**Background**

A deep-sea recovery and cable group works from its own ship. It needs a work-class ROV: an unmanned vehicle on a tether that inspects, grips, cuts and recovers things on the seabed. The group has a general machine and welding shop, and buys deep-sea instruments ready-made. Losing the vehicle would end its season.

**Goals**

- Work in sea water at 6,100 m, sealed to IP68.
- Two arms that work together. Each lifts 29.5 kg at full reach, which is at least 1.5 m from its shoulder.
- The arms change tools on the seabed. The group owns one rotary and four linear tools, all driven by oil and all with 19 mm T-handles.
- Carry 91 kg of payload, weighed in water, at the work end.
- Move ahead, sideways and vertically, turn on the spot, and show the pilot both ends of the vehicle.
- Float by 20 to 70 kg when trimmed, so that it rises if power fails. It must also be able to free itself from a fouled tether and gain extra lift without the ship's power.

**Constraints**

- The tether is 30.7 mm thick, with three power conductors and three fibres. It can snatch with 10 kN from any side.
- Supply is 2,400 V three-phase, with 42.2 kW installed on the vehicle.
- The ship lifts it by one point: 2 g, with the line up to 15 degrees off plumb, fore or aft.
- Deck space is 5.2 m long with the arms parked and the tether's guard included, 3.1 m wide and 2.9 m high. The crane allows 6.5 t in air.
- One vehicle a year. This is a premium product: cost matters less than getting it back. Processes and suppliers are open.

---

**What the depth and the hook ask**

- Pressure at 6,100 m is about 62 MPa. Anything hollow must flood, be full of oil, or be a thick vessel.
- Lifting 5,900 kg at 2 g takes 2 × 5,900 × 9.81 = 116 kN through one pin.
- An arm's grip lies 1,694 mm from its lift axis. The payload alone asks for 29.5 × 9.81 × 1.694 = 490 N m there.

**Decisions**

1. **Oil drives the joints, thrusters and tools.** The tools need oil power anyway, so arms, thrusters and camera heads use it too. A separate pump keeps the tools' own oil apart. Two 28 cc pumps at 1,750 rpm give 98 L/min at 207 bar. Their 18.6 kW motors are oil-filled. A dry vessel round a 273 mm motor, walled in proportion to the electronics housings, would add roughly 100 kg of titanium tube to each.

2. **One float on top, machinery below.** Foam above and weight below keep the vehicle upright. Foam along both flanks would leave the work end freer, but a 1.22 m frame with half of the 1.8 m float on each side is already 3.0 m wide. The outboard thrusters would take it past 3.1 m. The foam weighs 0.66 g/cm³, so each litre lifts about 0.37 kg.

3. **The lift goes past the foam, not through it.** Two 80 × 80 × 8 struts lean in at 22 degrees from the middle beam to an 80 mm lug. Two lengthwise stays take the line's 15 degrees. With a plumb line each strut carries 115.8 / 2 / cos 22° = 62.4 kN, or 30 MPa at its flood holes.

4. **The float is sprung down.** Foam shrinks at depth, so a plain nut would come loose. Eight M20 rods each pull on 14 disc springs, pressed by 18 mm to about 10 kN. If the foam sinks by 8 mm, an estimate, 10 × 10/18 = 5.6 kN is left.

5. **Five equal thrusters.** Two push ahead and turn the vehicle, two push vertically, and one pushes sideways. Each 19 cc motor turns a 240 mm ducted propeller directly. At 1,700 rpm each takes 32 L/min, so the pumps, less their leakage, feed not quite three at full speed. Larger pumps would break the power limit.

6. **Vane actuators in the arm joints.** A cylinder on a 60 mm crank loses half its lever at the ends of the elbow's 120 degrees. It would need 832 / 0.030 = 28 kN, hence a 41 mm piston with 104 mm of stroke outside the link, where it snags. It can't give the shoulder its 270 degrees of swing at all. That swing matters: the tool handles lie 109 to 117 degrees round from straight ahead of the far shoulder. The vane's price is many internal seals.

| Joint | Payload asks | Actuator gives |
|---|---|---|
| Lift | 490 N m | 832 N m |
| Elbow | 302 N m | 832 N m |
| Wrist pitch | 172 N m | 230 N m |
| Wrist yaw | 130 N m | 230 N m |

   The arm's own weight adds an estimated 260 N m at the lift axis in air, and less in water. The swing axis is upright and carries no weight as torque while the vehicle is level. The large joint's ideal torque is 20.7 × 46 × (110² − 58²) / 8,000 = 1,040 N m; I count on 80% of it. Lock valves hold the joints, and lugs in the housings end their travel. A bought motor rolls the hand.

7. **Oil follows the sea's pressure.** Two spring-loaded compensators of 5.3 L keep the circuits 0.3 to 0.6 bar above the sea. A leak then goes outward, and the thrusters' shaft seals see little difference. Junction boxes, valve covers and pump couplings have bladders.

8. **Switchgear and electronics stay dry.** Three tubes of grade 5 titanium, 324 mm outside and 257 mm inside, hold switchgear, valve control and telemetry. The switchgear's lid stands 700 mm from the end of the transformer that it faces. With the plugs off, that lets the longest chassis out; it needs 580 mm.

9. **The tether pulls on a boom that gives way.** The boom rises through 90 degrees, and the termination swings 60 degrees each way. A flexible guard bends beyond that. A side pull on the steel nose, with the swing at its stop, acts 372 mm from the boom's pin: 10 kN × 372 / 61,800 mm³ = 60 MPa beside the pin's holes in the 100 × 100 × 10 box.

10. **Two ways home.** A cutter crosses the whole tether, and a bolt drops a 94 kg steel plate, 50 mm thick, which is 82 kg in water. A firing unit with its own battery works both. Three lead weights of 22.5 kg come off on deck as payload goes on.

**Making one vehicle a year**

No mould or casting pays at this number.

- Frame: 5052-H32 box, sawn and welded, with laser- or plasma-cut plates. The lift truss, the top beams and the lengthwise rails between beams and posts are 6082-T6. Threads in the members are tapped after welding. Decks and float have 12 mm beside them for fillets and distortion.
- Arms, valve blocks and compensators: 6061-T6, milled or turned, then hard anodised. Inside corners suit the cutters.
- Shafts, pins and jaws: duplex stainless steel 2205, turned or milled.
- Float: bought foam blocks, glued, with routed ABS skins and edges.
- Ducts and saddles: acetal. Tool rack: HDPE.

**Bought in**

Motors, pumps, servo valves, rotary actuators, seals, bearings, foam, transformer, contactors, cameras, lamps, sonars, connectors, tether cutter and release bolt.

**Hoses and cables**

- Supply and return taps feed each arm. A shut-off valve and a check valve isolate one that leaks.
- Arm hoses run in and out of windows in the hollow links, with slack at each joint.
- Earth straps join the cases that carry mains power to the frame. The five main ones meet on a stainless bar.

**Order of assembly**

1. Weld the frame, drill and tap it, bore the boom's seats in line, then paint it.
2. Load the lower deck on the bench and slide it in from the tether end.
3. Slide in the middle deck with valves, filters and compensators.
4. Add power units and junction boxes from the sides, then the thrusters.
5. Fit tray, tools, arms, lamps, camera heads, bow gear and boom.
6. Lower the float, fit the top frame and tighten the rods until each spring stack is 48 mm high. Pin the lifting head.
7. Connect the hoses and cables, fill with oil, bleed and trim in water.

For service the lids, arms, thrusters and power units come off without lifting the float.

**Check against the brief**

| Target | Verdict |
|---|---|
| 6,100 m | Met by sums: the tubes reach 334 MPa hoop stress, 289 MPa equivalent, and grade 5 titanium yields at about 830, a factor of 830 / 289 = 2.9. The 85 mm lids bend to 1.24 × 62 × (162 / 85)² = 279 MPa at most, doubled beside a port to 558, a factor of 1.5. Grade 2 yields at about 275; with a factor of 1.5 it would suit only about 3,900 m in the tubes and 2,000 m in the lids. |
| IP68 | To be tested |
| 29.5 kg per arm | Torque not shown yet: 490 + 260 = 750 of 832 N m leaves under a tenth, on estimates. Weigh the arm and measure the joint before release; shafts, seals and creep to be tested. At full lift torque the swing shaft's 38 mm hexagon bends to 1,040,000 / 6,600 = 158 MPa. 316, which yields at about 205, would leave little for swing torque, so the shafts are duplex 2205, which yields at about 450 |
| Reach of 1.5 m | Met: 1.69 m |
| Tool changes | To be tested. The rack holds all five, but two handles lie 137 and 146 degrees round from the near shoulder, past its stop at 135, so the far arm fetches those |
| 91 kg payload | Tray met: about 6 MPa in its rails, and welded 5052 bears about 65. With the lead off, about 33 kg of lift is left, an estimate. But the lead is screwed down: a load picked up on the seabed leaves 63 − 91 = −28 kg, and without power the vehicle would sink until it drops its steel plate, which leaves 82 − 28 = 54 kg of lift. This stays open; the lead needs a release that works at depth |
| Motion and views | Thrusters and cameras provided; handling to be tested |
| Floats by 20 to 70 kg | About 63 kg estimated. With the lead off, which is 61 kg in water, and the payload on, 63 + 61 − 91 = 33 kg is left. Both are to be measured in water. A drop weight 60 mm thick, not 50, would be 16 kg heavier in water and leave only 17 kg under the payload |
| Frees itself and gains lift | To be tested; both devices fire from a battery on board |
| Tether | Entry met: 32 mm bore for 30.7 mm. Snatch not shown: a side pull also bends the boom's welded 5052 cheeks, which bear about 65 MPa. Their stress must be worked out first, then welds and pin seats tested |
| 2,400 V, 42.2 kW | Met: 2 × 18.6 + 5 kW; the motors' losses come on top |
| Lift at 2 g, 15° | Not shown at 15°. With a plumb line the pin bends to 281 MPa, and duplex 2205 yields at about 450, a factor of 450 / 281 = 1.6. At 15° a side pull of 116 × sin 15° = 30 kN acts 190 mm above the pin and loads one end more; recalculate pin and lifting head for it before release. The truss is estimated at 80 MPa, and welded 6082-T6 bears about 125, a factor of 125 / 80 = 1.6. In the same sizes a pin of annealed 316, at about 205 MPa, and a truss of welded 5052, at about 65, would both yield. |
| Deck space | Met: 4.75 m over the parked hand and the tether guard, 2.74 m wide, 2.58 m high |
| 6.5 t | Estimated at 5.9 t, 0.6 t under the limit; open until weighed |
| One a year | Met: no moulds of our own |
| Premium cost | Not costed |

design.py (build123d, millimetres) builds the pieces and their assembly, and ends with product, the parts list, where each made piece names the folder of its shop programs. Its other words: bodies: what moves as one, the first standing still; joins: how the copies of a body hold; joints: a tree, each at 0 in the pose drawn; stops: copies that meet at the end of a range; loops: pins that close a linkage; springs: their two ends; cables: drawn only; order: each copy with the way it comes from, and how far; show: about six seconds of the product at work; slings: cloth or cord fast to two bodies; carries: the load of its use; yearly: how many are made in a year; spec: the ratings, loads, sizes and flows of such a product; drives: what moves each axis; tools: tool points with their payload; balances: it walks, flies, swims or balances. Part 1 of 6:

FILE: design.py
"""X runs across, the work end points to -y and the tether end to +y; the lift point stands over the origin."""

from collections import defaultdict, namedtuple
from itertools import zip_longest
from math import asin, atan, copysign, cos, degrees, hypot, pi, radians, sin, sqrt, tan

from build123d import *


PX, NX, PY, NY, UP, DOWN = (Vector(v) for v in ((1, 0, 0), (-1, 0, 0), (0, 1, 0), (0, -1, 0), (0, 0, 1), (0, 0, -1)))
SIDES, LEAD_IN, SPOT_FACE = (-1, 1), 0.8, 1
PITCH = {4: 0.7, 5: 0.8, 6: 1, 8: 1.25, 10: 1.5, 12: 1.75, 16: 2, 20: 2.5}
CLEARANCE = {4: 4.5, 5: 5.5, 6: 6.6, 8: 9, 10: 11, 12: 13, 16: 17.5, 20: 22}
HEAD = {4: (7, 3), 5: (8.5, 4), 6: (10, 5), 8: (13, 6), 10: (16, 8), 12: (18, 10), 16: (24, 14)}  # ISO 4762: head, key
NUT = {12: (18, 10.8, 14.4), 16: (24, 14.8, 19.6), 20: (30, 18, 24)}  # ISO 7040 lock nut: flats, hexagon, height
WASHER = {16: (17, 30, 3), 20: (21, 37, 3)}  # ISO 7089
WIDE_WASHER = {10: (10.5, 30, 2.5), 20: (21, 60, 4)}  # ISO 7093

# ---- Frame: welded box sections, which flood through holes
BOX, BOX_WALL, END_WALL, FLOOD_HOLE = 80, 8, 12, 12
WELD_ROOM = 12  # beside what goes into the weldment: 3 for its tolerance, and the fillets. The threads in its members are drilled and tapped after welding
PLATE = 12
RAIL_X, GUARD_X = 570, 870
FLOOR_Z, MID_Z, TOP_Z = 40, 655, 1170
STATIONS = (-640, 0, 710, 1420)
NOSE_Y, SKID_END, TRAY_END = -1240, -1375, -2065
FLOOR_TOP, MID_TOP, FRAME_TOP = FLOOR_Z + BOX / 2, MID_Z + BOX / 2, TOP_Z + BOX / 2
FRAME_SIDE, FRAME_BOW, NOSE_FACE = GUARD_X + BOX / 2, STATIONS[-1] + BOX / 2, NOSE_Y - BOX / 2
LEG_D, LEG_WALL, LEG_BEND = 60, 5, 120
BRACE, BRACE_WALL, BRACE_LEAN = 45, 4, 54
# The lift truss inside the float: two struts across, and two stays to the end beams, all aimed at the bail's head. A centre rail takes the stays' thrust.
# At 2 g with the line 15 degrees off plumb, fore or aft, lug, struts, stays and beams stay under 85 MPa
STRUT_FOOT_X, STRUT_LEAN, STRUT_LONG, STAY_FEET = 530, 22, 820, (NOSE_Y, 1340)
LUG_THICK, LUG_FOOT, LUG_HEAD, LUG_NECK_Z, LIFT_PIN_Z, LIFT_PIN = BOX, 100, (120, 45), 2200, 2335, 42
WING_THICK, WING_FOOT_Z, WING_TIP, WING_TIP_WIDE = 50, 1990, (390, 2130), 64
BAIL_FOOT_Z, BAIL_HIGH, BAIL_D, BAIL_NECK = 2290, 290, 200, 70
HEAVY_PLATE, ARM_PLATE_X = 20, 320
STRAP_WIDE, STRAP_FOOT_Y = 80, -610
TRAY_HALF, TRAY_HOLES, TRAY_MITRE = 356, 7, 60
TRAY_RAIL_X = TRAY_HALF - BOX / 2
TRAY_SCREWS_Y = (-1990, -1450)
DECK_HALF, DECK_SCREW_X = RAIL_X - BOX / 2 - WELD_ROOM, 90  # decks
PANEL_Z, PANEL_HIGH, PANEL_SCREWS = 280, 300, 240

FLOAT_HALF, FLOAT_TOP, FLOAT_CHIN, FLOAT_ROUND, FLOAT_EDGE, SKIN, SEAM = FRAME_SIDE - WELD_ROOM, 2230, 1700, 85, 90, 6, 4
FLOAT_NOSE, FLOAT_STERN, FLOAT_BOW = -1600, NOSE_FACE + WELD_ROOM, 1480
TRUSS_GAP, ROD_GAP, STAY_GAP, FOAM_DENSITY = (-BOX / 2 - WELD_ROOM, 70), 28, WING_THICK + 2 * WELD_ROOM, 0.66  # g/cm3
ROD_GROOVE, TRUSS_FOAM_X, STAY_FOAM_Y = (34, 50), 600, 880  # the grooves leave the foam room to shrink; it fills the gaps beyond the struts and over the bow stay
LUG_NOTCH, SHELF_RELIEF = (LUG_HEAD[0] + 2 * WELD_ROOM, LUG_THICK + 2 * WELD_ROOM), 10.5
RODS_Y, ROD, ROD_BORE, ROD_WASHER = (-1040, -320, 240, 1180), 20, ROD_GAP, (90, 8)
# The foam is 8 mm lower at 6,100 m. Disc springs under each rod are drawn down by 18 to about 10 kN, and still hold 6 kN there
DISC, DISCS, DISC_STACK = (20.5, 60, 3), 14, 48
CROWN, CROWN_Y, BEACONS_X = 50, (-600, 400), (-100, 0, 100, 400)  # the last is the compass, 1.4 m and more from motors and transformer
FLOAT_WAYS, FLOAT_WAY = [(BEACONS_X[k], 55) for k in (0, -1)], 24  # for the transponder's and the compass's cables

# ---- Thrusters: z is the axis, 0 the face between duct and stator
HEAVE_AT, SURGE_AT, SWAY_XY = (1206, -120, 1469), (1065, -614, 950), (80, -320)  # sway thruster
DUCT_BORE, DUCT_WAIST, DUCT_LIP, DUCT_FLANGE = 244, 262, 296, 330
DUCT_LONG, DUCT_FLARE, DUCT_FLANGE_THICK, DUCT_BOLTS = 240, 65, 20, 300
STATOR_DEEP, STATOR_RING, STATOR_FLANGE, STATOR_HUB, STATOR_STRUT = 80, 268, 14, 120, 10
BRACKET_ANGLES, BRACKET_ROOT, GUSSET_Y, GUSSET_DEEP = (-55, -20, 20, 55), HEAVE_AT[0] - FRAME_SIDE - HEAVY_PLATE, 90, 200
BEARING_BORE, BEARING_D, BEARING_WIDE, BEARINGS_Z = 25, 52, 15, (-72, -27)  # 6205
LIP_SEAL_D, LIP_SEAL_WIDE = 40, 7
PROP_D, PROP_HUB, PROP_HIGH, PROP_Z, PROP_BORE = 240, 90, 50, 45, 20  # propeller
BLADES, BLADE_LEAD, BLADE_SPAN, BLADE_ROOT, BLADE_TIP, BLADE_FILLET = 4, 280, 64, 14, 5, 18
KEY, KEY_LONG, KEY_SUNK = 6, 32, 3.5
SHAFT_END, MOTOR_SHAFT, MOTOR_COLLAR, MOTOR_BOLTS, MOTOR_D, MOTOR_LONG = 48, 32, 38, 102, 88, 240

# ---- Arms. Each joint is a single-vane actuator; its tail points along +y
Vane = namedtuple("Vane", "name bore hub high journal barrel spigot step flange boss top bush seal sensor blade root corner lug bolt circle tail tail_wide grip screw dowel port hexagon cheek")
LARGE = Vane(name="Large", bore=110, hub=58, high=46, journal=45, barrel=154, spigot=114, step=12, flange=15, boss=84, top=62, bush=(50, 20), seal=(55, 7), sensor=72,
             blade=14, root=10.5, corner=6.5, lug=24, bolt=(10, 100), circle=134, tail=122, tail_wide=64, grip=84, screw=(10, 94, 22), dowel=(10, 112), port=24, hexagon=38, cheek=18)
SMALL = Vane(name="Small", bore=80, hub=42, high=24, journal=30, barrel=114, spigot=84, step=11, flange=9.5, boss=58, top=41, bush=(34, 10), seal=(40, 7), sensor=50,
             blade=10, root=6.5, corner=5.5, lug=16, bolt=(8, 65), circle=99, tail=92, tail_wide=48, grip=60, screw=(8, 69, 14), dowel=(8, 84), port=14, hexagon=25, cheek=12)
BARRIER_HALF, VANE_GAP, CHEEK_GAP, SENSOR_THICK, COVER_CORD, CAP_THICK = 14, 0.15, 0.5, 5, 2, 5
BACK_UP_THICK, BACK_UP_WALL, BACK_UP_SEAT = 1.4, 1.6, 1.5  # cut PTFE rings to ISO 3601-4 behind the arms' radial O-rings, and what each adds to its groove
BACK_UP_CUT = (0.2, 30)  # gap and slant
COVER_BOLTS, COVER_BOLT_STEP = 10, 32  # 310 MPa at most, with both chambers at 207 bar; their row leaves a gap for the ports
STRIP, STRIP_CAP, STRIP_GROOVE, GROOVE_CUTTER = (2.6, 3.8), (4.3, 1), (4.5, 3.2), 16  # vane and barrier seals and their caps, wide and deep: squeezed by a sixth
STRIP_PLUG, STRIP_LAP = (4.6, 2), 0.4  # each seal's leg ends in a plug that fills its groove from wall to wall; the vane's plug laps so far over the hub seal
HUB_SEAL, HUB_SEAL_BITE, HUB_GLAND, HUB_RECESS, THRUST_RING, BUSH_RELIEF, SEAL_RIB = (1.7, 2), 0.1, 2.5, 1.5, 1.6, 0.6, 1.5
JOURNAL_LEAD = (1, 2.5)  # deep and long: the cone that opens a shaft seal's lip
DOWEL_PLAY, DOWEL_PRESS = 0.03, 0.02  # on h8 dowels
JOURNAL_PLAY, HEXAGON_PRESS = 0.05, 0.03
SENSOR_RING, SENSOR_PLAY = 5, 0.06
ARM_X, SWING_Y, SWING_Z, LIFT_Z = 713, -1500, 1380, 1070
UPPER_ARM, FOREARM, WRIST = 650, 450, 146
LINK_HALF, LINK_END, LINK_START, LINK_WEB, LINK_HUB, LINK_LID, PANEL_DEEP, WINDOW_LONG, WINDOW_DEEP = 46, 42, 82, 12, 70, 14, 4, 60, 40
BASE_WIDE, BASE_HIGH, BASE_THICK, BASE_BOLTS, PRONG = 316, 230, 25, 165, 20
NECK_WIDE, NECK_HEX = 80, 40
HOOD_THICK, HOOD_ROUND, HOOD_FRONT, HOOD_DOME_Y = 3, 100, -1620, -1470
WRIST_BLOCK, WRIST_CHEEK, WRIST_SCREW_X, WRIST_DOWEL_X, WRIST_DOWEL = 28, 60, 8, 22, (8, 24)
YOKE_END, YOKE_BASE, YOKE_PRONG, YOKE_ROOT, YOKE_SCREWS, YOKE_DOWEL = 150, 12, 12, 6.5, 32, (8, 20)
ROLL_D, ROLL_LONG, ROLL_FLANGE = 88, 80, 14
OIL_WAY, OIL_WAYS_X, OIL_WAY_RING = 3, (0, 21), (5, 1.5)  # from the roll motor's rotary union to both sides of the jaw piston
HAND_D, HAND_LONG, HAND_SCREWS, PALM_SPIGOT = 80, 44, (12, 29), 9
PISTON_D, PISTON_HIGH, PISTON_ROD, JAW_STROKE, PISTON_SOCKET = 25, 12, 12, 13, (6, 6)
HAND_CORD, PISTON_CORD_Z, PALM_CORD_Z, ROD_CORD_Z = 2, 5.5, -5, 3  # the piston's rings stop short of the cross way
PALM, PALM_PRONG, JAW_PIVOT, JAW_THICK, JAW_LONG = 14, (50, 12), (14, 56), 20, 110
FINGER_THICK, FINGER_ROOT, JAW_NOTCH = 36, 40, 62
JAW_PIN, CROSS_PIN, CROSSHEAD, PIN, JAW_LINK = (40, 14), (36, -30), 24, 10, (18, 6)
JAW_BUSH, PIN_PRESS, PIVOT_LONG, LINK_PIN_LONG = (12, 15), 0.03, 40, 30
T_HANDLE, T_HANDLE_BITE = 19, 1
JAW_LINK_LONG = hypot(JAW_PIN[0] - CROSS_PIN[0], JAW_PIN[1] - CROSS_PIN[1])
ARM_AXES = ("swing", "lift", "elbow", "pitch", "yaw", "roll")
ARM_RANGE = dict(swing=(-135, 135), lift=(-30, 90), elbow=(0, 120), pitch=(-100, 100), yaw=(-100, 100), roll=(-170, 170))
ARM_POSE = {-1: dict(swing=0, lift=-11, elbow=93, pitch=30, yaw=-45, roll=0), 1: dict(swing=-62, lift=2, elbow=55, pitch=31, yaw=-22, roll=0)}
LAMPS_X, LAMP_Z, LAMP_REACH, LAMP_D = (380, 885), 1040, 130, 130
LAMP_AIMS = {-1: ((50, 60), (0, 35)), 1: ((125, 50), (0, 35))}  # inward and down: on the tray, the rack and the seabed ahead

# ---- Hydraulics
PRESSURE = 20.7  # MPa
Block = namedtuple("Block", "name stations valves pitch end wide deep cavity seats port gallery lands screw head room cover_screw")
PILOT = Block(name="Pilot", stations=4, valves=(0, 1, 2, 3), pitch=26, end=28, wide=44, deep=70, cavity=(16, 1.5), seats=(13, 12, 11), port=(8, 1), gallery=(12, 1.5), lands=(20, 33, 46, 59),
              screw=(6, 55), head=(19, 18, 22), room=(102, 24, 31), cover_screw=(5, 20))
MAIN = Block(name="Main", stations=9, valves=(0, 1, 4, 7, 8), pitch=42, end=36, wide=70, deep=130, cavity=(27, 2), seats=(23, 22, 21), port=(18, 1.5), gallery=(18, 1.5), lands=(34, 60, 86, 112),
             screw=(10, 80), head=(30, 29, 70), room=(374, 38, 78), cover_screw=(6, 25))
COVER_ROOF, COVER_LEDGE, DRILL_CONE = 3, (12, 13), 0.3  # a 118 degree point, in diameters
Fitting = namedtuple("Fitting", "m pitch screwed flats high hose bore")
FITTINGS = {"Small": Fitting(8, 1, 8, 11, 18, 6, 4), "Bridge": Fitting(12, 1.5, 10, 17, 18, 6, 4), "Medium": Fitting(12, 1.5, 10, 17, 30, 12, 7),
            "Reducing": Fitting(18, 1.5, 12, 24, 36, 12, 8), "Large": Fitting(18, 1.5, 12, 24, 45, 18, 11)}
MANIFOLD_Y, AUX_BLOCKS, FILTER_AT = 150, (130, 560), (400, 560)
SHUT_OFF, SHUT_OFF_COIL = FITTINGS["Reducing"]._replace(high=76), (30, 14, 36)  # the coil: across, foot and length
HPU_X, HPU_Y, HPU_D, HPU_LONG, HPU_SADDLES = 760, 200, 273, 640, (260, 600)
BELL_LONG, BELL_D, BELL_FLANGE, BELL_BOLTS, BELL_PILOT, BELL_WALL, BELL_CORD = 120, 170, 250, 215, 180, 22, 2
PUMP_PILOT, PUMP_BOLTS, PUMP_LONG = 101.6, 146, 240  # SAE B flange
COMP_AT, COMP_BORE, COMP_D, COMP_FLANGE, COMP_BOLTS, COMP_FOOT_BOLTS = (260, 1050), 280, 310, 350, 330, 120
COMP_BASE, COMP_FLOOR, COMP_SHELL, COMP_LID, COMP_PISTON, COMP_ROD = 90, 25, 175, 14, (268, 80, 18), 20
# A compensator holds 5.3 L, and is filled to 80% on deck. The circuit's 15 L shrink by 0.8 L on the way down, which leaves 2.1 L above the trip at 25%
COMP_EMPTY, COMP_STROKE, COMP_SEAT, COMP_SCREWS, LEVEL_Y = 29, 90, 87, 8, -112
COMP_FILL = COMP_EMPTY + COMP_STROKE / 2  # the piston stands at half stroke
DIAPHRAGM, DIAPHRAGM_D, DIAPHRAGM_RECESS, DIAPHRAGM_WALL = 2, 293, 1.6, 90
SPRING_WIRE, SPRING_D, SPRING_COILS, SPRING_FREE = 15, 190, 4.5, 310  # 0.3 to 0.6 bar

# ---- Pressure housings and electrics
CAN_D, CAN_BORE, CAN_SEAT, CAN_LONG, CAN_BELT = 324, 257, 260, 620, 334
CAN_X, CANS_Y, CAN_SADDLES = 310, (-335, 1090), 185  # between the rows a chassis draws right out
LID_THICK, LID_SPIGOT, LID_BOLTS, LID_CORD, LID_CORDS_Z, JACK_THREAD = 55, 30, 292, 4, (-9, -21), 20
LID_PORTS = ((-80, 25), (0, 25), (80, 25), (-52, 85), (0, 90), (52, 85))
SADDLE_BASE, SADDLE_HIGH, SADDLE_WIDE, BAND, BAND_FOOT, BAND_GAP = 45, 115, 40, 3, 26, 0.2
LINER, LINER_SQUEEZE = 8, 1.5  # tube, saddle and liner lose 1 mm between them at full depth
CHASSIS_Z, CHASSIS_WIDE, CHASSIS_LONG, CHASSIS_THICK, CHASSIS_FOOT = -54, 231, 530, 4, 44  # its edges lie in the bore
# The starters fill the switch housing above its chassis, and the power supply hangs under it. Every 2400 V part is cast in resin and has insulated leads
SWITCH_LONG, SWITCH_WAY, SUPPLY_X, STARTER_WIDE, STARTER_SCREWS = 550, (522, 24), 400, 222, 208
FUSE_X, FUSE_HOLDER, FUSE_PITCH = 144, (64, 280), 65  # each takes a DIN 43625 link, 53 x 258 over its caps
CONTACTORS_X, CONTACTOR_LONG, POLE, POLE_PITCH = (344, 450), 100, (50, 110), 75
BOARD, BOARD_CORNER, BOARD_HOLES, BOARD_MID_POSTS, BOARD_THICK, BOARD_PITCH, STANDOFF = (160, 100), 3, (148, 88), 60, 1.6, 172, 10
JUNCTION, JUNCTION_RIM, JUNCTION_FLOOR, JUNCTION_Y = (320, 220, 90), 22, 16, 490
JUNCTION_PORTS, GASKET, GASKET_STEP, WINDOW, BEZEL = (-120, -72, -24, 24, 72, 120), (5, 2), (6, 1.6), 12, 6
EARTH_AT, MID_EARTH, SHELF_EARTHS, BRACKET_EARTH, ARM_EARTH = (200, 355), (-470, 150), ((0, 90), (-50, 90)), (215, 0), (ARM_X - BASE_WIDE / 2 - 60, SWING_Z)
EARTH_BAR, EARTH_BOLTS, EARTH_PITCH, EARTH_STRAPS = (30, 280, 15), 240, 40, ("switch", "power box", "far shelf", "signal box", "transformer")
EARTH_LUG, EARTH_BARREL, LOCK_WASHER = (8.4, 16, 2), (16, 8, 16), (8.7, 13.5, 2)  # the barrel: from the eye, across and high
CONNECTOR, SMALL_CONNECTOR, LEAD, PILOT_HOSE, LANE = (20, 1.5), (12, 1.5), 3.5, 6, 9
BOARD_PLUGS = dict(supply=(-62, -22), link=(-62, 10), outputs=(0, 42), inputs=(0, -42), fibre=(34, 42))
SFP_PEG, SFP_PEGS, SFP_PEGS_Y = 1.55, 9.6, 7.2  # the SFP socket's locating pegs, INF-8074

# ---- Camera heads, sonar, boom, tools
HEADS = ((0, -1505, FLOAT_CHIN - PLATE), (0, NOSE_Y, TOP_Z - BOX / 2 - PLATE))
HEAD_POSE = (dict(pan=0, tilt=35), dict(pan=0, tilt=30))
ROTARY_D, ROTARY_LONG, ROTARY_FLANGE, ROTARY_BOLTS, ROTARY_OUT, ROTARY_OUT_BOLTS = 96, 100, 136, 114, 14, 40
BRACKET, TILT_X, TILT_DROP, CRADLE_DROP, CAMERA_X = 8, -32, 96, 115, 46
CAMERA_D, CAMERA_LONG, CAMERA_FEET = 84, 240, 40
BOW_SHELF, BOW_CAMERA_X, BOW_LAMPS_X, SONAR_X, SEARCH_X = (760, 200), -60, (-170, 50), 250, -300  # bow gear
BOOM_AT, BOOM_BOX, BOOM_WALL, BOOM_LONG, BOOM_HEEL, BOOM_PIN, BOOM_STOP, BOOM_BUSH = (0, 1590, 1150), 100, 10, 250, 50, 36, (35, 110), 45
SWIVEL_AT, SWIVEL_SWING, SWIVEL_STOP, SWIVEL_PILOT, FORK_ROOT, TETHER_SNATCH = 270, 60, 60, 4, 140, 10000
TETHER, TERMINATION, RESTRICTOR_FREE, CUTTER = 30.7, (90, 110, 60), 400, (36, 2, 20)
WEIGHT, WEIGHT_Y = (750, 320, 50), -320  # 94 kg, between the saddles' screws
# With its three lead weights the vehicle lies level and has about 63 kg of lift; they come off as the 91 kg of payload goes on
TRIM_WEIGHT, TRIM_SCREWS, TRIM_WEIGHTS_X, TRIM_Y = (250, 100, 80), 170, (-270, 0, 270), -1305
RACK_AT, RACK, RACK_PITCH, TOOL_SHANK = (-250, -1000), (560, 110, 96), 100, 48
SOCKET_DEEP, FUNNEL_DEEP, FUNNEL_LEAN, TOOL_KEY, KEY_SLOT_DEEP, DETENT_Z = 82, 26, 30, 12, 40, 20
PLUNGER, PLUNGER_BALL, PLUNGER_STROKE = (16, 33), 10, 3.5
HOSE_COIL, HOSE_TURNS, HOSE_PITCH = 80, 12, 13  # 3 m of hose in each tool's service loop
TOOL_PUMP_AT, TOOL_PUMP, INTENSIFIER_AT = (330, -900), (170, 440, 180), (490, -1200)
ALTIMETER_Y, GAUGE_Y, FIRING_Y, ANODES = 900, 1100, 1300, ((-430, 355), (430, 355), (0, -150), (0, -480))
ALTIMETER_NOSE, ALTIMETER_BOLTS = 60, 80


# ==== Features that many pieces share

Bore = namedtuple("Bore", "at along d depth thread pitch")


def hole(at, along, d, depth):
    return Bore(Vector(at), Vector(along), d, depth, 0, 0)


def clear(at, along, m, depth):
    return hole(at, along, CLEARANCE[m], depth)


def tapped(at, along, m, thread, depth=None, pitch=None):
    """A tapped hole: blind, with three pitches of core hole under the thread, unless its depth is given."""
    pitch = pitch or PITCH[m]
    return Bore(Vector(at), Vector(along), m, depth or thread + 3 * pitch, thread, pitch)


def spot_face(seat, along, d):
    """A flat for a fitting's O-ring, on a round wall."""
    return hole(seat - along * SPOT_FACE, along, d, SPOT_FACE)


def core(bore):
    return round(bore.d - bore.pitch + 0.001, 1) if bore.thread else bore.d


def drill(bores):
    """Takes the holes out of the part that is being built."""
    cutters = []
    for bore in bores:
        mouth = Plane(bore.at, z_dir=bore.along)
        for d, depth in {(core(bore), bore.depth), (bore.d, bore.thread)}:
            if depth:
                cutters.append(Solid.make_cylinder(d / 2, depth + 1, mouth.offset(-1)))
    add(cutters, mode=Mode.SUBTRACT)


def drill_points(bores):
    """The cones at the ends of passages that break out into a wall."""
    add([Solid.make_cone(core(b) / 2, 0, DRILL_CONE * core(b), Plane(b.at + b.along * b.depth, z_dir=b.along)) for b in bores], mode=Mode.SUBTRACT)


def spot(radius, angle, z=0):
    return Vector(radius * cos(radians(angle)), radius * sin(radians(angle)), z)


def ring(diameter, count, z=0, start=0):
    return [spot(diameter / 2, start + 360 * k / count, z) for k in range(count)]


def corners(x, y, z=0):
    return [Vector(i * x / 2, j * y / 2, z) for i in SIDES for j in SIDES]


def at(origin, z=UP, x=None):
    return Location(Plane(Vector(origin), x_dir=x, z_dir=z))


def outline(points, plane=Plane.XY):
    """A face through (u, v) points; a third number rounds that corner."""
    with BuildSketch(plane) as sketch:
        Polygon(*[p[:2] for p in points], align=None)
        for u, v, *radius in points:
            if any(radius):
                fillet(sketch.vertices().sort_by_distance((u, v))[0], radius[0])
    return sketch.sketch


def mirrored(half):
    """The whole of an outline whose half at +x is given."""
    return [*half, *[(-p[0], *p[1:]) for p in reversed(half) if p[0]]]


def spin(profile):
    """Revolves (radius, z) points about z."""
    revolve(outline(profile, Plane.XZ), Axis.Z)


def stack(*steps, start=0):
    """The profile of a solid round body from (diameter, length) steps."""
    points = [(0, start)]
    for d, long in steps:
        points += [(d / 2, start), (d / 2, start := start + long)]
    return [*points, (0, start)]


def tube(bore, d, long):
    return [(bore / 2, 0), (d / 2, 0), (d / 2, long), (bore / 2, long)]


def groove_wall(z, cord, side, backed):
    return z + side * (0.625 * cord + BACK_UP_SEAT * (side in backed))


def cord_groove(r, z, cord, inward=True, backed=()):
    """An O-ring's groove, going up a face of radius r: 20% squeeze, four fifths full. backed: the sides, below (-1) and above (1), that take a back-up ring."""
    floor, (low, high) = r + (-0.8 if inward else 0.8) * cord, (groove_wall(z, cord, s, backed) for s in SIDES)
    return [(r, low), (floor, low), (floor, high), (r, high)]


def turned(profile, holes=()):
    with BuildPart() as piece:
        spin(profile)
        if holes:
            drill(holes)
    return piece.part


def sleeve(bore, d, long):
    return turned(tube(bore, d, long))


def raise_(face, high, mode=Mode.ADD):
    extrude(face, high, dir=UP, mode=mode)


def peg(origin, along, d, long, mode=Mode.ADD):
    add(Solid.make_cylinder(d / 2, long, Plane(Vector(origin), z_dir=along)), mode=mode)


def slab(x, y, z, mode=Mode.ADD):
    """A block between (from, to) pairs."""
    add(Solid.make_box(*(abs(b - a) for a, b in (x, y, z)), Plane((min(x), min(y), min(z)))), mode=mode)


def hexagon(flats, z, high, mode=Mode.ADD):
    raise_(outline([tuple(p)[:2] for p in ring(flats / cos(pi / 6), 6)], Plane.XY.offset(z)), high, mode)


def screw_in(m, screwed, flats, *steps):
    """A bought part that is screwed into a port by its hexagon; steps are (diameter, length)."""
    with BuildPart() as piece:
        spin(stack((m, screwed), *steps, start=-screwed))
        hexagon(flats, 0, round(0.43 * flats))
    return piece.part


def rounded(x, y, radius, z=0, centre=(0, 0)):
    return outline([(centre[0] + i * x / 2, centre[1] + j * y / 2, radius) for i, j in ((-1, -1), (1, -1), (1, 1), (-1, 1))], Plane.XY.offset(z))


Member = namedtuple("Member", "long holes size wall mitres", defaults=(BOX, BOX_WALL, (0, 0)))


def box_member(member):
    """A length of box section along z; a mitre leans the cut toward +x."""
    half, (start, end) = member.size / 2, (member.size / 2 * tan(radians(m)) for m in member.mitres)
    with BuildPart() as piece:
        extrude(outline([(-half, -start), (half, start), (half, member.long + end), (-half, member.long - end)], Plane.XZ), half, both=True)
        inside = (member.wall - half, half - member.wall)
        slab(inside, inside, (-2 * member.size, member.long + 2 * member.size), Mode.SUBTRACT)
        drill(member.holes)
    return piece.part


def flat_plate(points, holes=(), thick=PLATE, windows=()):
    """A plate on z = 0; windows are (x, y, length, width)."""
    with BuildPart() as piece:
        raise_(outline(points), thick)
        for x, y, long, wide in windows:
            raise_(rounded(long, wide, min(long, wide) / 4, centre=(x, y)), thick, Mode.SUBTRACT)
        if holes:
            drill(holes)
    return piece.part


def rectangle(x, y, radius=6):
    return [(x[0], y[0], radius), (x[1], y[0], radius), (x[1], y[1], radius), (x[0], y[1], radius)]


Fold = namedtuple("Fold", "thick wide legs bends holes")


def legs_of(fold):
    """Start and direction of each flat leg's underside: the first runs from the origin along +x, and a positive bend folds up."""
    point, angle, found = Vector(), 0, []
    for long, (turn, radius) in zip(fold.legs, [*fold.bends, (0, 0)]):
        way = PX.rotate(Axis.Y, -angle)
        found.append((point, way))
        arm = UP.rotate(Axis.Y, -angle) * (radius + fold.thick if turn > 0 else -radius)
        point, angle = point + way * long + arm - arm.rotate(Axis.Y, -turn), angle + turn
    return found


def folded_strip(fold):
    with BuildPart() as piece:
        with BuildLine() as edge:
            for lift in (0, fold.thick):
                runs = [(start + way.cross(PY) * lift, way, long) for (start, way), long in zip(legs_of(fold), fold.legs)]
                for start, way, long in runs:
                    Line(start, start + way * long)
                for (start, way, long), (after, *_) in zip(runs, runs[1:]):
                    TangentArc(start + way * long, after, tangent=way)
            start, way, long = runs[-1]
            Line((0, 0, 0), (0, 0, fold.thick))
            Line(start + way * long, start + way * long - way.cross(PY) * fold.thick)
        extrude(Face(edge.wire()), fold.wide / 2, dir=PY, both=True)
        if fold.holes:
            drill(fold.holes)
    return piece.part


def angle_fold(thick, wide, first, second, holes):
    """An angle bracket by its outside lengths: the second leg stands up at x = first."""
    return Fold(thick, wide, (first - 2.5 * thick, second - 2.5 * thick), ((90, 1.5 * thick),), holes)


# ==== Frame

def flood(long, size=BOX, inset=60):
    return [hole((size / 2, 0, z), NX, FLOOD_HOLE, size) for z in (inset, long - inset)]


def wall_thread(z, m=8):
    return tapped((BOX / 2, 0, z), NX, m, BOX_WALL, BOX_WALL)


def rod_hole(z, size=BOX):
    return clear((size / 2, 0, z), NX, ROD, size)


def bay_rail(start, end, rod_y):
    return Member(end - start - BOX, [rod_hole(rod_y - start - BOX / 2)])


CROSS_LONG, POST_LONG = 2 * RAIL_X - BOX, TOP_Z - FLOOR_Z - BOX
SKID_RAIL = Member(FRAME_BOW - SKID_END, flood(FRAME_BOW - SKID_END, inset=160))
CROSS_MEMBER = Member(CROSS_LONG, [*flood(CROSS_LONG), *[wall_thread(CROSS_LONG / 2 + s * DECK_SCREW_X) for s in SIDES]])
POST = Member(POST_LONG, [*[hole((0, BOX / 2, z), NY, FLOOD_HOLE, BOX) for z in (40, POST_LONG - 60)], *[wall_thread(PANEL_Z - FLOOR_TOP + s * PANEL_SCREWS / 2) for s in SIDES]])
TOP_BEAM = Member(2 * FRAME_SIDE, flood(2 * FRAME_SIDE, inset=160))
END_BEAM = TOP_BEAM._replace(wall=END_WALL)
NOSE_RAIL, SHORT_RAIL, LONG_RAIL = (bay_rail(a, b, y) for a, b, y in zip((NOSE_Y, *STATIONS), STATIONS, RODS_Y[:3]))
OUTRIGGER = Member(GUARD_X - RAIL_X - BOX, flood(GUARD_X - RAIL_X - BOX))
GUARD_RAIL = Member(FRAME_BOW - STATIONS[0] + BOX / 2, flood(FRAME_BOW - STATIONS[0] + BOX / 2, inset=160))
GUARD_POST = Member(TOP_Z - MID_Z - BOX, flood(TOP_Z - MID_Z - BOX))
BRACE_LONG = GUARD_POST.long / cos(radians(BRACE_LEAN))
GUARD_BRACE = Member(BRACE_LONG, flood(BRACE_LONG, BRACE, 100), BRACE, BRACE_WALL, (BRACE_LEAN, BRACE_LEAN))
LIFT_STRUT = Member(STRUT_LONG, flood(STRUT_LONG, inset=160), mitres=(STRUT_LEAN, 0))
STAY_RISE = WING_TIP[1] - FRAME_TOP
STAY_LEANS = [degrees(atan((abs(y) - WING_TIP[0]) / STAY_RISE)) for y in STAY_FEET]
LIFT_STAY, BOW_STAY = (Member(long := STAY_RISE / cos(radians(lean)), flood(long, BRACE, 100), BRACE, BRACE_WALL, (lean, lean - STAY_LEANS[0])) for lean in STAY_LEANS)
TRAY_RAIL_Y = TRAY_END + BOX / 2 * tan(radians(TRAY_MITRE))
TRAY_RAIL = Member(SKID_END - TRAY_RAIL_Y, [wall_thread(y - TRAY_RAIL_Y) for y in TRAY_SCREWS_Y], mitres=(-TRAY_MITRE, 0))
CROWN_RAIL = Member(CROWN_Y[1] - CROWN_Y[0], [rod_hole(y - CROWN_Y[0], CROWN) for y in RODS_Y[1:3]], CROWN, BRACE_WALL)
CROWN_TIE = Member(2 * RAIL_X - CROWN, flood(2 * RAIL_X - CROWN, CROWN), CROWN, BRACE_WALL)


def make_skid_rail():
    return box_member(SKID_RAIL)


def make_cross_member():
    return box_member(CROSS_MEMBER)


def make_post():
    return box_member(POST)


def make_top_beam():
    return box_member(TOP_BEAM)


def make_end_beam():
    return box_member(END_BEAM)


def make_nose_rail():
    return box_member(NOSE_RAIL)


def make_short_rail():
    return box_member(SHORT_RAIL)


def make_long_rail():
    return box_member(LONG_RAIL)


def make_outrigger():
    return box_member(OUTRIGGER)


def make_guard_rail():
    return box_member(GUARD_RAIL)


def make_guard_post():
    return box_member(GUARD_POST)


def make_guard_brace():
    return box_member(GUARD_BRACE)


def make_lift_strut():
    return box_member(LIFT_STRUT)


def make_lift_stay():
    return box_member(LIFT_STAY)


def make_bow_stay():
    return box_member(BOW_STAY)


def make_tray_rail():
    return box_member(TRAY_RAIL)


def make_crown_rail():
    return box_member(CROWN_RAIL)


def make_crown_tie():
    return box_member(CROWN_TIE)


LEG_OUT, LEG_UP = GUARD_X - RAIL_X - BOX / 2, MID_Z - BOX / 2 - FLOOR_Z
GUARD_LEG_HOLES = [hole((LEG_OUT, LEG_D / 2, LEG_UP - 60), NY, FLOOD_HOLE, LEG_D)]


def make_guard_leg():
    """A tube that leaves the skid along +x and curves up to the guard rail."""
    with BuildPart() as leg:
        with BuildLine() as path:
            FilletPolyline((0, 0, 0), (LEG_OUT, 0, 0), (LEG_OUT, 0, LEG_UP), radius=LEG_BEND)
        with BuildSketch(Plane.YZ):
            Circle(LEG_D / 2)
            Circle(LEG_D / 2 - LEG_WALL, mode=Mode.SUBTRACT)
        sweep(path=path.wire())
        drill(GUARD_LEG_HOLES)
    return leg.part


def thread_through(x, y, m, thick=PLATE):
    return tapped((x, y, thick), DOWN, m, thick, thick)


def clear_through(x, y, m, thick=PLATE):
    return clear((x, y, thick), DOWN, m, thick)


LUG_HOLES = [hole((0, 0, LUG_THICK), DOWN, LIFT_PIN, LUG_THICK)]


def make_lift_lug():
    """Drawn in (x, z) about the pin. It stands square on both struts, and its square head keeps the bail upright."""
    along, across = spot(1, 90 + STRUT_LEAN), spot(LUG_FOOT / 2, STRUT_LEAN)
    foot, half = Vector(STRUT_FOOT_X, FRAME_TOP - LIFT_PIN_Z) + along * STRUT_LONG, LUG_HEAD[0] / 2
    heel = [(p.X, p.Y, 6) for p in (foot - across, foot + across, foot + across + along * 30)]
    return flat_plate(mirrored([*heel, (half, LUG_NECK_Z - LIFT_PIN_Z, 40), (half, LUG_HEAD[1], 6)]), LUG_HOLES, LUG_THICK)


def make_lift_wing():
    """It joins a stay to the lug; drawn in (y, z) of the vehicle. Its seam is bevelled, welded through and dressed flush; the bevel is left out"""
    low, high = (Vector(WING_TIP) + spot(s * WING_TIP_WIDE / 2, STAY_LEANS[0]) for s in SIDES)
    brow = high.X - (LUG_NECK_Z - high.Y) * tan(radians(STAY_LEANS[0]))
    return flat_plate([(LUG_THICK / 2, WING_FOOT_Z), (low.X, low.Y), (high.X, high.Y), (brow, LUG_NECK_Z, 6), (LUG_THICK / 2, LUG_NECK_Z)], thick=WING_THICK)


BAIL_PROFILE = [(0, 0), (BAIL_D / 2, 0), (BAIL_D / 2, 20), (BAIL_D / 2 - 15, 100), (BAIL_NECK / 2, 200, 40), (BAIL_NECK / 2, 235, 5), (60, 235), (60, 255), (25, BAIL_HIGH), (0, BAIL_HIGH)]
BAIL_PIN_Z, BAIL_FLATS = LIFT_PIN_Z - BAIL_FOOT_Z, 140
BAIL_SLOT = (LUG_THICK + 0.5, BAIL_PIN_Z + LUG_HEAD[1] + 0.1)


def make_lift_bail():
    """The cone and head that the lift line's latch takes."""
    with BuildPart() as bail:
        spin(BAIL_PROFILE)
        slab((-BAIL_SLOT[0] / 2, BAIL_SLOT[0] / 2), (-BAIL_D, BAIL_D), (0, BAIL_SLOT[1]), Mode.SUBTRACT)
        for s in SIDES:
            slab((s * BAIL_FLATS / 2, s * BAIL_D), (-BAIL_D, BAIL_D), (0, BAIL_HIGH), Mode.SUBTRACT)
        peg((-BAIL_D, 0, BAIL_PIN_Z), PX, LIFT_PIN, 2 * BAIL_D, Mode.SUBTRACT)
    return bail.part


def headed_pin(d, grip):
    """Head under z = 0, shank, and an M20 end for its nut."""
    r = d / 2 - 0.04
    return [(0, -10), (r + 7, -10), (r + 8, -9), (r + 8, 0), (r, 0), (r, grip - 1), (r - 1, grip), (10, grip), (10, grip + 2), (8, grip + 2), (8, grip + 6.15), (10, grip + 6.15), (10, grip + 30.5), (8.5, grip + 32), (0, grip + 32)]


BOOM_FORK = BOOM_BOX + 8
BOOM_GRIP = BOOM_FORK + 2 * HEAVY_PLATE
LIFT_PIN_PROFILE, BOOM_PIN_PROFILE = headed_pin(LIFT_PIN, BAIL_FLATS), headed_pin(BOOM_PIN, BOOM_GRIP)


def make_lift_pin():
    with BuildPart() as pin:
        spin(LIFT_PIN_PROFILE)
    return pin.part


# The arm plate is drawn in (x, z) of the vehicle and turned over for the other side.
LAMP_FOOT_Z = LAMP_Z + 95
ARM_PLATE_HOLES = [*[thread_through(ARM_X + p.X, SWING_Z + p.Y, 12, HEAVY_PLATE) for p in corners(BASE_BOLTS, BASE_BOLTS)],
                   *[thread_through(x, LAMP_FOOT_Z + z, 8, HEAVY_PLATE) for x in LAMPS_X for z in (88, 112)], thread_through(*ARM_EARTH, 8, HEAVY_PLATE)]


def make_arm_plate():
    foot, head = TOP_Z - BOX / 2, FLOAT_CHIN - PLATE
    return flat_plate([(ARM_PLATE_X + 120, foot), (FRAME_SIDE, foot), (FRAME_SIDE, head), (ARM_PLATE_X, head), (ARM_PLATE_X, foot + 120)], ARM_PLATE_HOLES, HEAVY_PLATE)


def rotary_threads(x, y):
    return [thread_through(x + p.X, y + p.Y, 8) for p in ring(ROTARY_BOLTS, 2, start=90)]


SHELF_FRONT = FLOAT_NOSE + 20
NOSE_SHELF_HOLES = rotary_threads(*HEADS[0][:2])


def make_nose_shelf():
    inner, back = FLOAT_HALF - FLOAT_EDGE - 2, NOSE_FACE - PLATE
    return flat_plate(mirrored([(inner, NOSE_FACE), (inner, back), (FRAME_SIDE, back), (FRAME_SIDE, SHELF_FRONT)]), NOSE_SHELF_HOLES, windows=[(s * 260, (back + SHELF_FRONT) / 2, 240, 140) for s in SIDES])


def make_nose_strap():
    """The diagonal that props the nose shelf; drawn in (y, z) of the vehicle."""
    foot, head = Vector(STRAP_FOOT_Y, FRAME_TOP), Vector(SHELF_FRONT, FLOAT_CHIN + 30)
    rise = STRAP_WIDE / 2 * (head - foot).length / abs((head - foot).X)
    return flat_plate([(foot.X + 10, foot.Y - BOX, 6), (foot.X + 10, foot.Y + rise - 6, 6), (head.X, head.Y + rise, 6), (head.X, head.Y - rise - 10, 6), (foot.X - 70, foot.Y - rise + 30, 6), (foot.X - 70, foot.Y - BOX, 6)])


HEAD_PAD_HOLES = rotary_threads(0, 0)


def make_head_pad():
    return flat_plate(rectangle((-75, 75), (-80, 80)), HEAD_PAD_HOLES)


BRACKET_HOLES = [*[clear_through(*tuple(spot(DUCT_BOLTS / 2, a))[:2], 10) for a in BRACKET_ANGLES], thread_through(*BRACKET_EARTH, 8)]


def thruster_bracket(half):
    """A plate that cradles a thruster's stator; the thruster's axis is at the origin."""
    with BuildPart() as bracket:
        raise_(outline([*half, *[(x, -y, *r) for x, y, *r in reversed(half)]]), PLATE)
        peg((0, 0, 0), UP, STATOR_RING + 4, PLATE, Mode.SUBTRACT)
        slab((0, DUCT_BOLTS / 2 + 9), (-9, 9), (0, PLATE), Mode.SUBTRACT)  # room for the duct's screw
        drill(BRACKET_HOLES)
    return bracket.part


def make_heave_bracket():
    return thruster_bracket([(BRACKET_ROOT, GUSSET_Y + 15), (130, 150, 30), (62, 150, 6)])


def make_surge_bracket():
    high, root = SURGE_AT[2] - MID_TOP, SURGE_AT[0] - GUARD_X + BOX / 2
    return thruster_bracket([(root + 50, high), (root - 95, high, 6), (62, 150, 6)])


def make_gusset():
    reach = BRACKET_ROOT - 125
    return flat_plate([(0, 0), (reach, 0), (reach, 20), (20, GUSSET_DEEP), (0, GUSSET_DEEP)])


def make_heave_plate():
    """Stands on the end of the middle beam; drawn in (y, z) of the vehicle."""
    fore, aft, head = HEAVE_AT[1] - GUSSET_Y - 20, HEAVE_AT[1] + GUSSET_Y + 20, HEAVE_AT[2] - STATOR_FLANGE
    return flat_plate([(-BOX, TOP_Z - BOX / 2, 6), (BOX / 2, TOP_Z - BOX / 2, 6), (BOX / 2, FRAME_TOP + 20, 6), (aft, head, 6), (fore, head, 6), (fore, FRAME_TOP + 20, 6)], thick=HEAVY_PLATE)


def saddle_span(d):
    return d + 2 * (LINER - LINER_SQUEEZE + BAND + 4.5 + BAND_FOOT / 2)


HPU_SHELF_HOLES = [*[thread_through(s * saddle_span(HPU_D) / 2, y, 10) for s in SIDES for y in HPU_SADDLES], *[thread_through(*p, 8) for p in SHELF_EARTHS]]


def make_pump_shelf():
    return flat_plate(rectangle((-180, 180), (STATIONS[1] + BOX / 2 + 12, STATIONS[2] - BOX / 2 - 12)), HPU_SHELF_HOLES, windows=[(0, sum(HPU_SADDLES) / 2, 120, 200)])


def feet(x, y, long, wide):
    return [thread_through(x + p.X, y + p.Y, 10) for p in corners(long, wide)]


TOOL_PUMP_FEET, INTENSIFIER_FEET, RACK_SCREWS = (260, 200), 130, RACK[0] - 36
TOOL_DECK_HOLES = [*feet(*TOOL_PUMP_AT, *TOOL_PUMP_FEET), *[thread_through(INTENSIFIER_AT[0] + s * INTENSIFIER_FEET / 2, INTENSIFIER_AT[1], 10) for s in SIDES],
                   *[thread_through(RACK_AT[0] + s * RACK_SCREWS / 2, RACK_AT[1], 10) for s in SIDES], *[thread_through(x + s * TRIM_SCREWS / 2, TRIM_Y, 10) for x in TRIM_WEIGHTS_X for s in SIDES]]


def make_tool_deck():
    side = RAIL_X + BOX / 2 - 12
    return flat_plate(rectangle((-side, side), (SKID_END + 12, STATIONS[0] - BOX / 2 - 12), 12), TOOL_DECK_HOLES, windows=[(100, -1180, 300, 130)])


TRAY_BORES = [*[clear_through(s * TRAY_RAIL_X, y, 8) for s in SIDES for y in TRAY_SCREWS_Y],
              *[hole((80 * (k - TRAY_HOLES // 2), TRAY_END + 30, PLATE), DOWN, 24, PLATE) for k in range(TRAY_HOLES)]]


def make_tool_tray():
    return flat_plate(rectangle((-TRAY_HALF, TRAY_HALF), (TRAY_END, SKID_END), 12), TRAY_BORES)


DECK = rectangle((-DECK_HALF, DECK_HALF), (STATIONS[0] - BOX / 2, FRAME_BOW), 12)
DECK_SCREWS = [clear_through(s * DECK_SCREW_X, y, 8) for s in SIDES for y in STATIONS]
LOWER_DECK_HOLES = [*DECK_SCREWS, clear_through(0, WEIGHT_Y, 16), *[thread_through(0, y, 12) for y in (GAUGE_Y, FIRING_Y)], *[thread_through(x, y, 10) for x, y in ANODES],
                    *[clear_through(EARTH_AT[0], EARTH_AT[1] + s * EARTH_BOLTS / 2, 12) for s in SIDES],
                    hole((0, ALTIMETER_Y, PLATE), DOWN, ALTIMETER_NOSE + 2, PLATE), *[thread_through(p.X, ALTIMETER_Y, 6) for p in ring(ALTIMETER_BOLTS, 2)],
                    *[h for s in SIDES for y in CANS_Y for h in feet(s * CAN_X, y, saddle_span(CAN_D), 2 * CAN_SADDLES)]]


def make_lower_deck():
    return flat_plate(DECK, LOWER_DECK_HOLES, windows=[(s * CAN_X, y, 280, 250) for s in SIDES for y in CANS_Y])


def block_long(block):
    return (block.stations - 1) * block.pitch + 2 * block.end


def block_screws(block):
    return [Vector(s * (block_long(block) / 2 - 0.9 * block.screw[0] - 2), -block.lands[1], 0) for s in SIDES]


MID_DECK_HOLES = [*DECK_SCREWS, thread_through(*MID_EARTH, 8), *[thread_through(p.X, MANIFOLD_Y + p.Y, 10) for p in block_screws(MAIN)],
                  *[thread_through(s * AUX_BLOCKS[0] + p.X, AUX_BLOCKS[1] + p.Y, 6) for s in SIDES for p in block_screws(PILOT)],
                  *[clear_through(s * FILTER_AT[0], FILTER_AT[1], 16) for s in SIDES],
                  *[clear_through(s * COMP_AT[0] + p.X, COMP_AT[1] + p.Y, 8) for s in SIDES for p in ring(COMP_FOOT_BOLTS, 2)]]


def make_middle_deck():
    return flat_plate(DECK, MID_DECK_HOLES, windows=[(0, 350, 640, 150), (0, 1050, 180, 480), *[(s * 370, -320, 200, 420) for s in SIDES]])


JUNCTION_FEET = corners(JUNCTION[0] - 100, JUNCTION[1] - JUNCTION_RIM)
PANEL_HOLES = [*[clear_through(y, s * PANEL_SCREWS / 2, 8) for y in STATIONS[1:3] for s in SIDES], *[clear_through(JUNCTION_Y + p.X, p.Y, 8) for p in JUNCTION_FEET]]


def make_side_panel():
    return flat_plate(rectangle((STATIONS[1] - BOX / 2, STATIONS[2] + BOX / 2), (-PANEL_HIGH / 2, PANEL_HIGH / 2), 12), PANEL_HOLES, windows=[(190, 0, 200, 180)])


BOW_GEAR_Y = 130
BOW_SHELF_HOLES = [*[clear_through(BOW_CAMERA_X, BOW_GEAR_Y + s * CAMERA_FEET / 2, 6) for s in SIDES], *[clear_through(x, BOW_GEAR_Y, 12) for x in (*BOW_LAMPS_X, SEARCH_X)]]


def make_bow_shelf():
    return flat_plate(mirrored([(BOW_SHELF[0] / 2, 0), (BOW_SHELF[0] / 2, BOW_SHELF[1], 40)]), BOW_SHELF_HOLES)


SONAR_UP = 130
SONAR_PLATE_HOLES = rotary_threads(0, SONAR_UP)


def make_sonar_plate():
    return flat_plate(mirrored([(75, 0), (75, SONAR_UP + 80, 30)]), SONAR_PLATE_HOLES)


# ==== Float

CORE_HALF, CORE_TOP, CORE_NOSE, CORE_BOW = FLOAT_HALF - FLOAT_EDGE, FLOAT_TOP - FLOAT_EDGE, FLOAT_NOSE + FLOAT_EDGE, FLOAT_BOW - FLOAT_EDGE
BLOCK_HIGH, NOSE_HIGH, BOW_HIGH = (FLOAT_TOP - SKIN - FRAME_TOP) / 2, CORE_TOP - FLOAT_CHIN, CORE_TOP - FRAME_TOP

MIDDLE_WIDE, SIDE_WIDE, STERN_LONG, BOW_LONG = RAIL_X - (ROD_GAP + STAY_GAP) / 2, CORE_HALF - RAIL_X + ROD_GAP / 2, TRUSS_GAP[0] - FLOAT_STERN, CORE_BOW - TRUSS_GAP[1]
FOAM_BLOCKS = {"Middle foam block": (MIDDLE_WIDE, STERN_LONG, BLOCK_HIGH), "Side foam block": (SIDE_WIDE, STERN_LONG, BLOCK_HIGH),
               "Middle bow foam block": (MIDDLE_WIDE, BOW_LONG, BLOCK_HIGH), "Side bow foam block": (SIDE_WIDE, BOW_LONG, BLOCK_HIGH),
               "Flank foam block": (FLOAT_EDGE - SKIN, (CORE_BOW - FLOAT_STERN) / 2, BOW_HIGH), "Nose foam block": (2 * (FLOAT_HALF - SKIN), FLOAT_STERN - CORE_NOSE, NOSE_HIGH),
               "End foam block": (2 * CORE_HALF, FLOAT_EDGE - SKIN, NOSE_HIGH), "Truss foam block": (CORE_HALF - TRUSS_FOAM_X, TRUSS_GAP[1] - TRUSS_GAP[0], 2 * BLOCK_HIGH),
               "Stay foam block": (STAY_GAP, CORE_BOW - STAY_FOAM_Y, BLOCK_HIGH)}
FOAM_GROOVES = {"Side foam block": [y - FLOAT_STERN for y in RODS_Y[:2]], "Side bow foam block": [y - TRUSS_GAP[1] for y in RODS_Y[2:]]}
TOP_SEAM, SIDE_SEAM = -LUG_NOTCH[1] / 2, 100


def foam_block(name):
    wide, _, high = FOAM_BLOCKS[name]
    with BuildPart() as block:
        Box(*FOAM_BLOCKS[name], align=(Align.CENTER, Align.MIN, Align.CENTER))
        for y in FOAM_GROOVES.get(name, ()):
            slab((-wide / 2, ROD_GROOVE[0] - wide / 2), (y - ROD_GROOVE[1] / 2, y + ROD_GROOVE[1] / 2), (-high, high), Mode.SUBTRACT)
    return block.part


def moulding(long, ends=False):
    """A length along x, with its rounded edge toward +y and +z; with ends, these are rounded too."""
    with BuildPart() as edge:
        slab((-long / 2, long / 2), (0, FLOAT_EDGE), (0, FLOAT_EDGE))
        fillet([e for e in edge.edges() if min(e.center().Y, e.center().Z) > 1 and (ends or abs(e.center().X) < 1)], FLOAT_ROUND)
    return edge.part


def make_float_edge():
    return moulding(CORE_BOW - CORE_NOSE)


def make_float_brow():
    return moulding(2 * FLOAT_HALF, ends=True)


def make_nose_corner():
    return moulding(NOSE_HIGH)


def make_bow_corner():
    return moulding(BOW_HIGH)


def make_float_stern_side():
    """Both side skins are drawn in (y, z) of the vehicle."""
    seam = SIDE_SEAM - SEAM
    return flat_plate([(CORE_NOSE, CORE_TOP), (CORE_NOSE, FLOAT_CHIN), (FLOAT_STERN, FLOAT_CHIN, SHELF_RELIEF), (FLOAT_STERN, FRAME_TOP), (seam, FRAME_TOP), (seam, CORE_TOP)], thick=SKIN)


def make_float_bow_side():
    return flat_plate(rectangle((SIDE_SEAM, CORE_BOW), (FRAME_TOP, CORE_TOP), 0), thick=SKIN)


def make_float_nose():
    return flat_plate(rectangle((-CORE_HALF, CORE_HALF), (FLOAT_CHIN, CORE_TOP), 0), thick=SKIN)


def make_float_bow():
    return flat_plate(rectangle((-CORE_HALF, CORE_HALF), (FRAME_TOP, CORE_TOP), 0), thick=SKIN)


def rod_bores(stations):
    return [hole((s * RAIL_X, y, SKIN), DOWN, ROD_BORE, SKIN) for s in SIDES for y in stations]


def make_float_stern_top():
    return flat_plate(mirrored([(CORE_HALF, CORE_NOSE), (CORE_HALF, TOP_SEAM - SEAM)]), rod_bores(RODS_Y[:2]), SKIN)


def make_float_bow_top():
    half = [(LUG_NOTCH[0] / 2, -TOP_SEAM, SHELF_RELIEF), (LUG_NOTCH[0] / 2, TOP_SEAM), (CORE_HALF, TOP_SEAM), (CORE_HALF, CORE_BOW)]
    return flat_plate(mirrored(half), [*rod_bores(RODS_Y[2:]), *[hole((x, y, SKIN), DOWN, FLOAT_WAY, SKIN) for x, y in FLOAT_WAYS]], SKIN)


def make_rod_washer():
    return sleeve(WASHER[ROD][0], *ROD_WASHER)


def make_disc_stack():
    """The discs face each other in turn, and are drawn as they are pressed."""
    (bore, d, thick), pitch = DISC, DISC_STACK / DISCS

    def gaps(rim, root, first):
        return [p for k in range(first, DISCS, 2) for p in ((rim, (k - 1) * pitch + thick), (root, k * pitch), (rim, (k + 1) * pitch - thick))]

    return turned([(bore / 2, 0), (d / 2, 0), *gaps(d / 2, bore / 2 + 1, 1), (d / 2, DISC_STACK), (bore / 2, DISC_STACK), *gaps(bore / 2, d / 2 - 1, 2)[::-1]])


BEACON_PLATE_HOLES = [thread_through(x, -55, 12) for x in BEACONS_X]


def make_beacon_plate():
    return flat_plate([(BEACONS_X[0] - 60, 0), (BEACONS_X[0] - 60, -110, 20), (BEACONS_X[-1] + 60, -110, 20), (BEACONS_X[-1] + 60, 0)], BEACON_PLATE_HOLES)


# ==== Thruster

DUCT_PILOT = 3
DUCT_PROFILE = [(DUCT_BORE / 2, -DUCT_PILOT), (DUCT_WAIST / 2 - 0.1, -DUCT_PILOT), (DUCT_WAIST / 2 - 0.1, 0), (DUCT_FLANGE / 2, 0), (DUCT_FLANGE / 2, DUCT_FLANGE_THICK),
                (DUCT_WAIST / 2, DUCT_FLANGE_THICK + 10, 14), (DUCT_WAIST / 2, DUCT_LONG - DUCT_FLARE / 2 - 6, 60), (DUCT_LIP / 2, DUCT_LONG - 6), (DUCT_LIP / 2, DUCT_LONG),
                (DUCT_LIP / 2 - 6, DUCT_LONG), (DUCT_BORE / 2, DUCT_LONG - DUCT_FLARE / 2 - 4, 69)]
DUCT_HOLES = [tapped(p, UP, 8, 26, 26) for p in ring(DUCT_BOLTS, 4)]


def make_duct():
    with BuildPart() as duct:
        spin(DUCT_PROFILE)
        drill(DUCT_HOLES)
    return duct.part


STATOR_HOLES = [*[clear(p, UP, 8, STATOR_FLANGE) for p in ring(DUCT_BOLTS, 4, -STATOR_FLANGE)],
                *[tapped(spot(DUCT_BOLTS / 2, a, -STATOR_FLANGE), UP, 10, STATOR_FLANGE, STATOR_FLANGE) for a in BRACKET_ANGLES],
                *[tapped(p, UP, 8, 18) for p in ring(MOTOR_BOLTS, 2, -STATOR_DEEP, 90)]]
BEARING_FLOOR = BEARINGS_Z[1] + BEARING_WIDE
SEAL_FLOOR = BEARING_FLOOR + LIP_SEAL_WIDE + 0.5
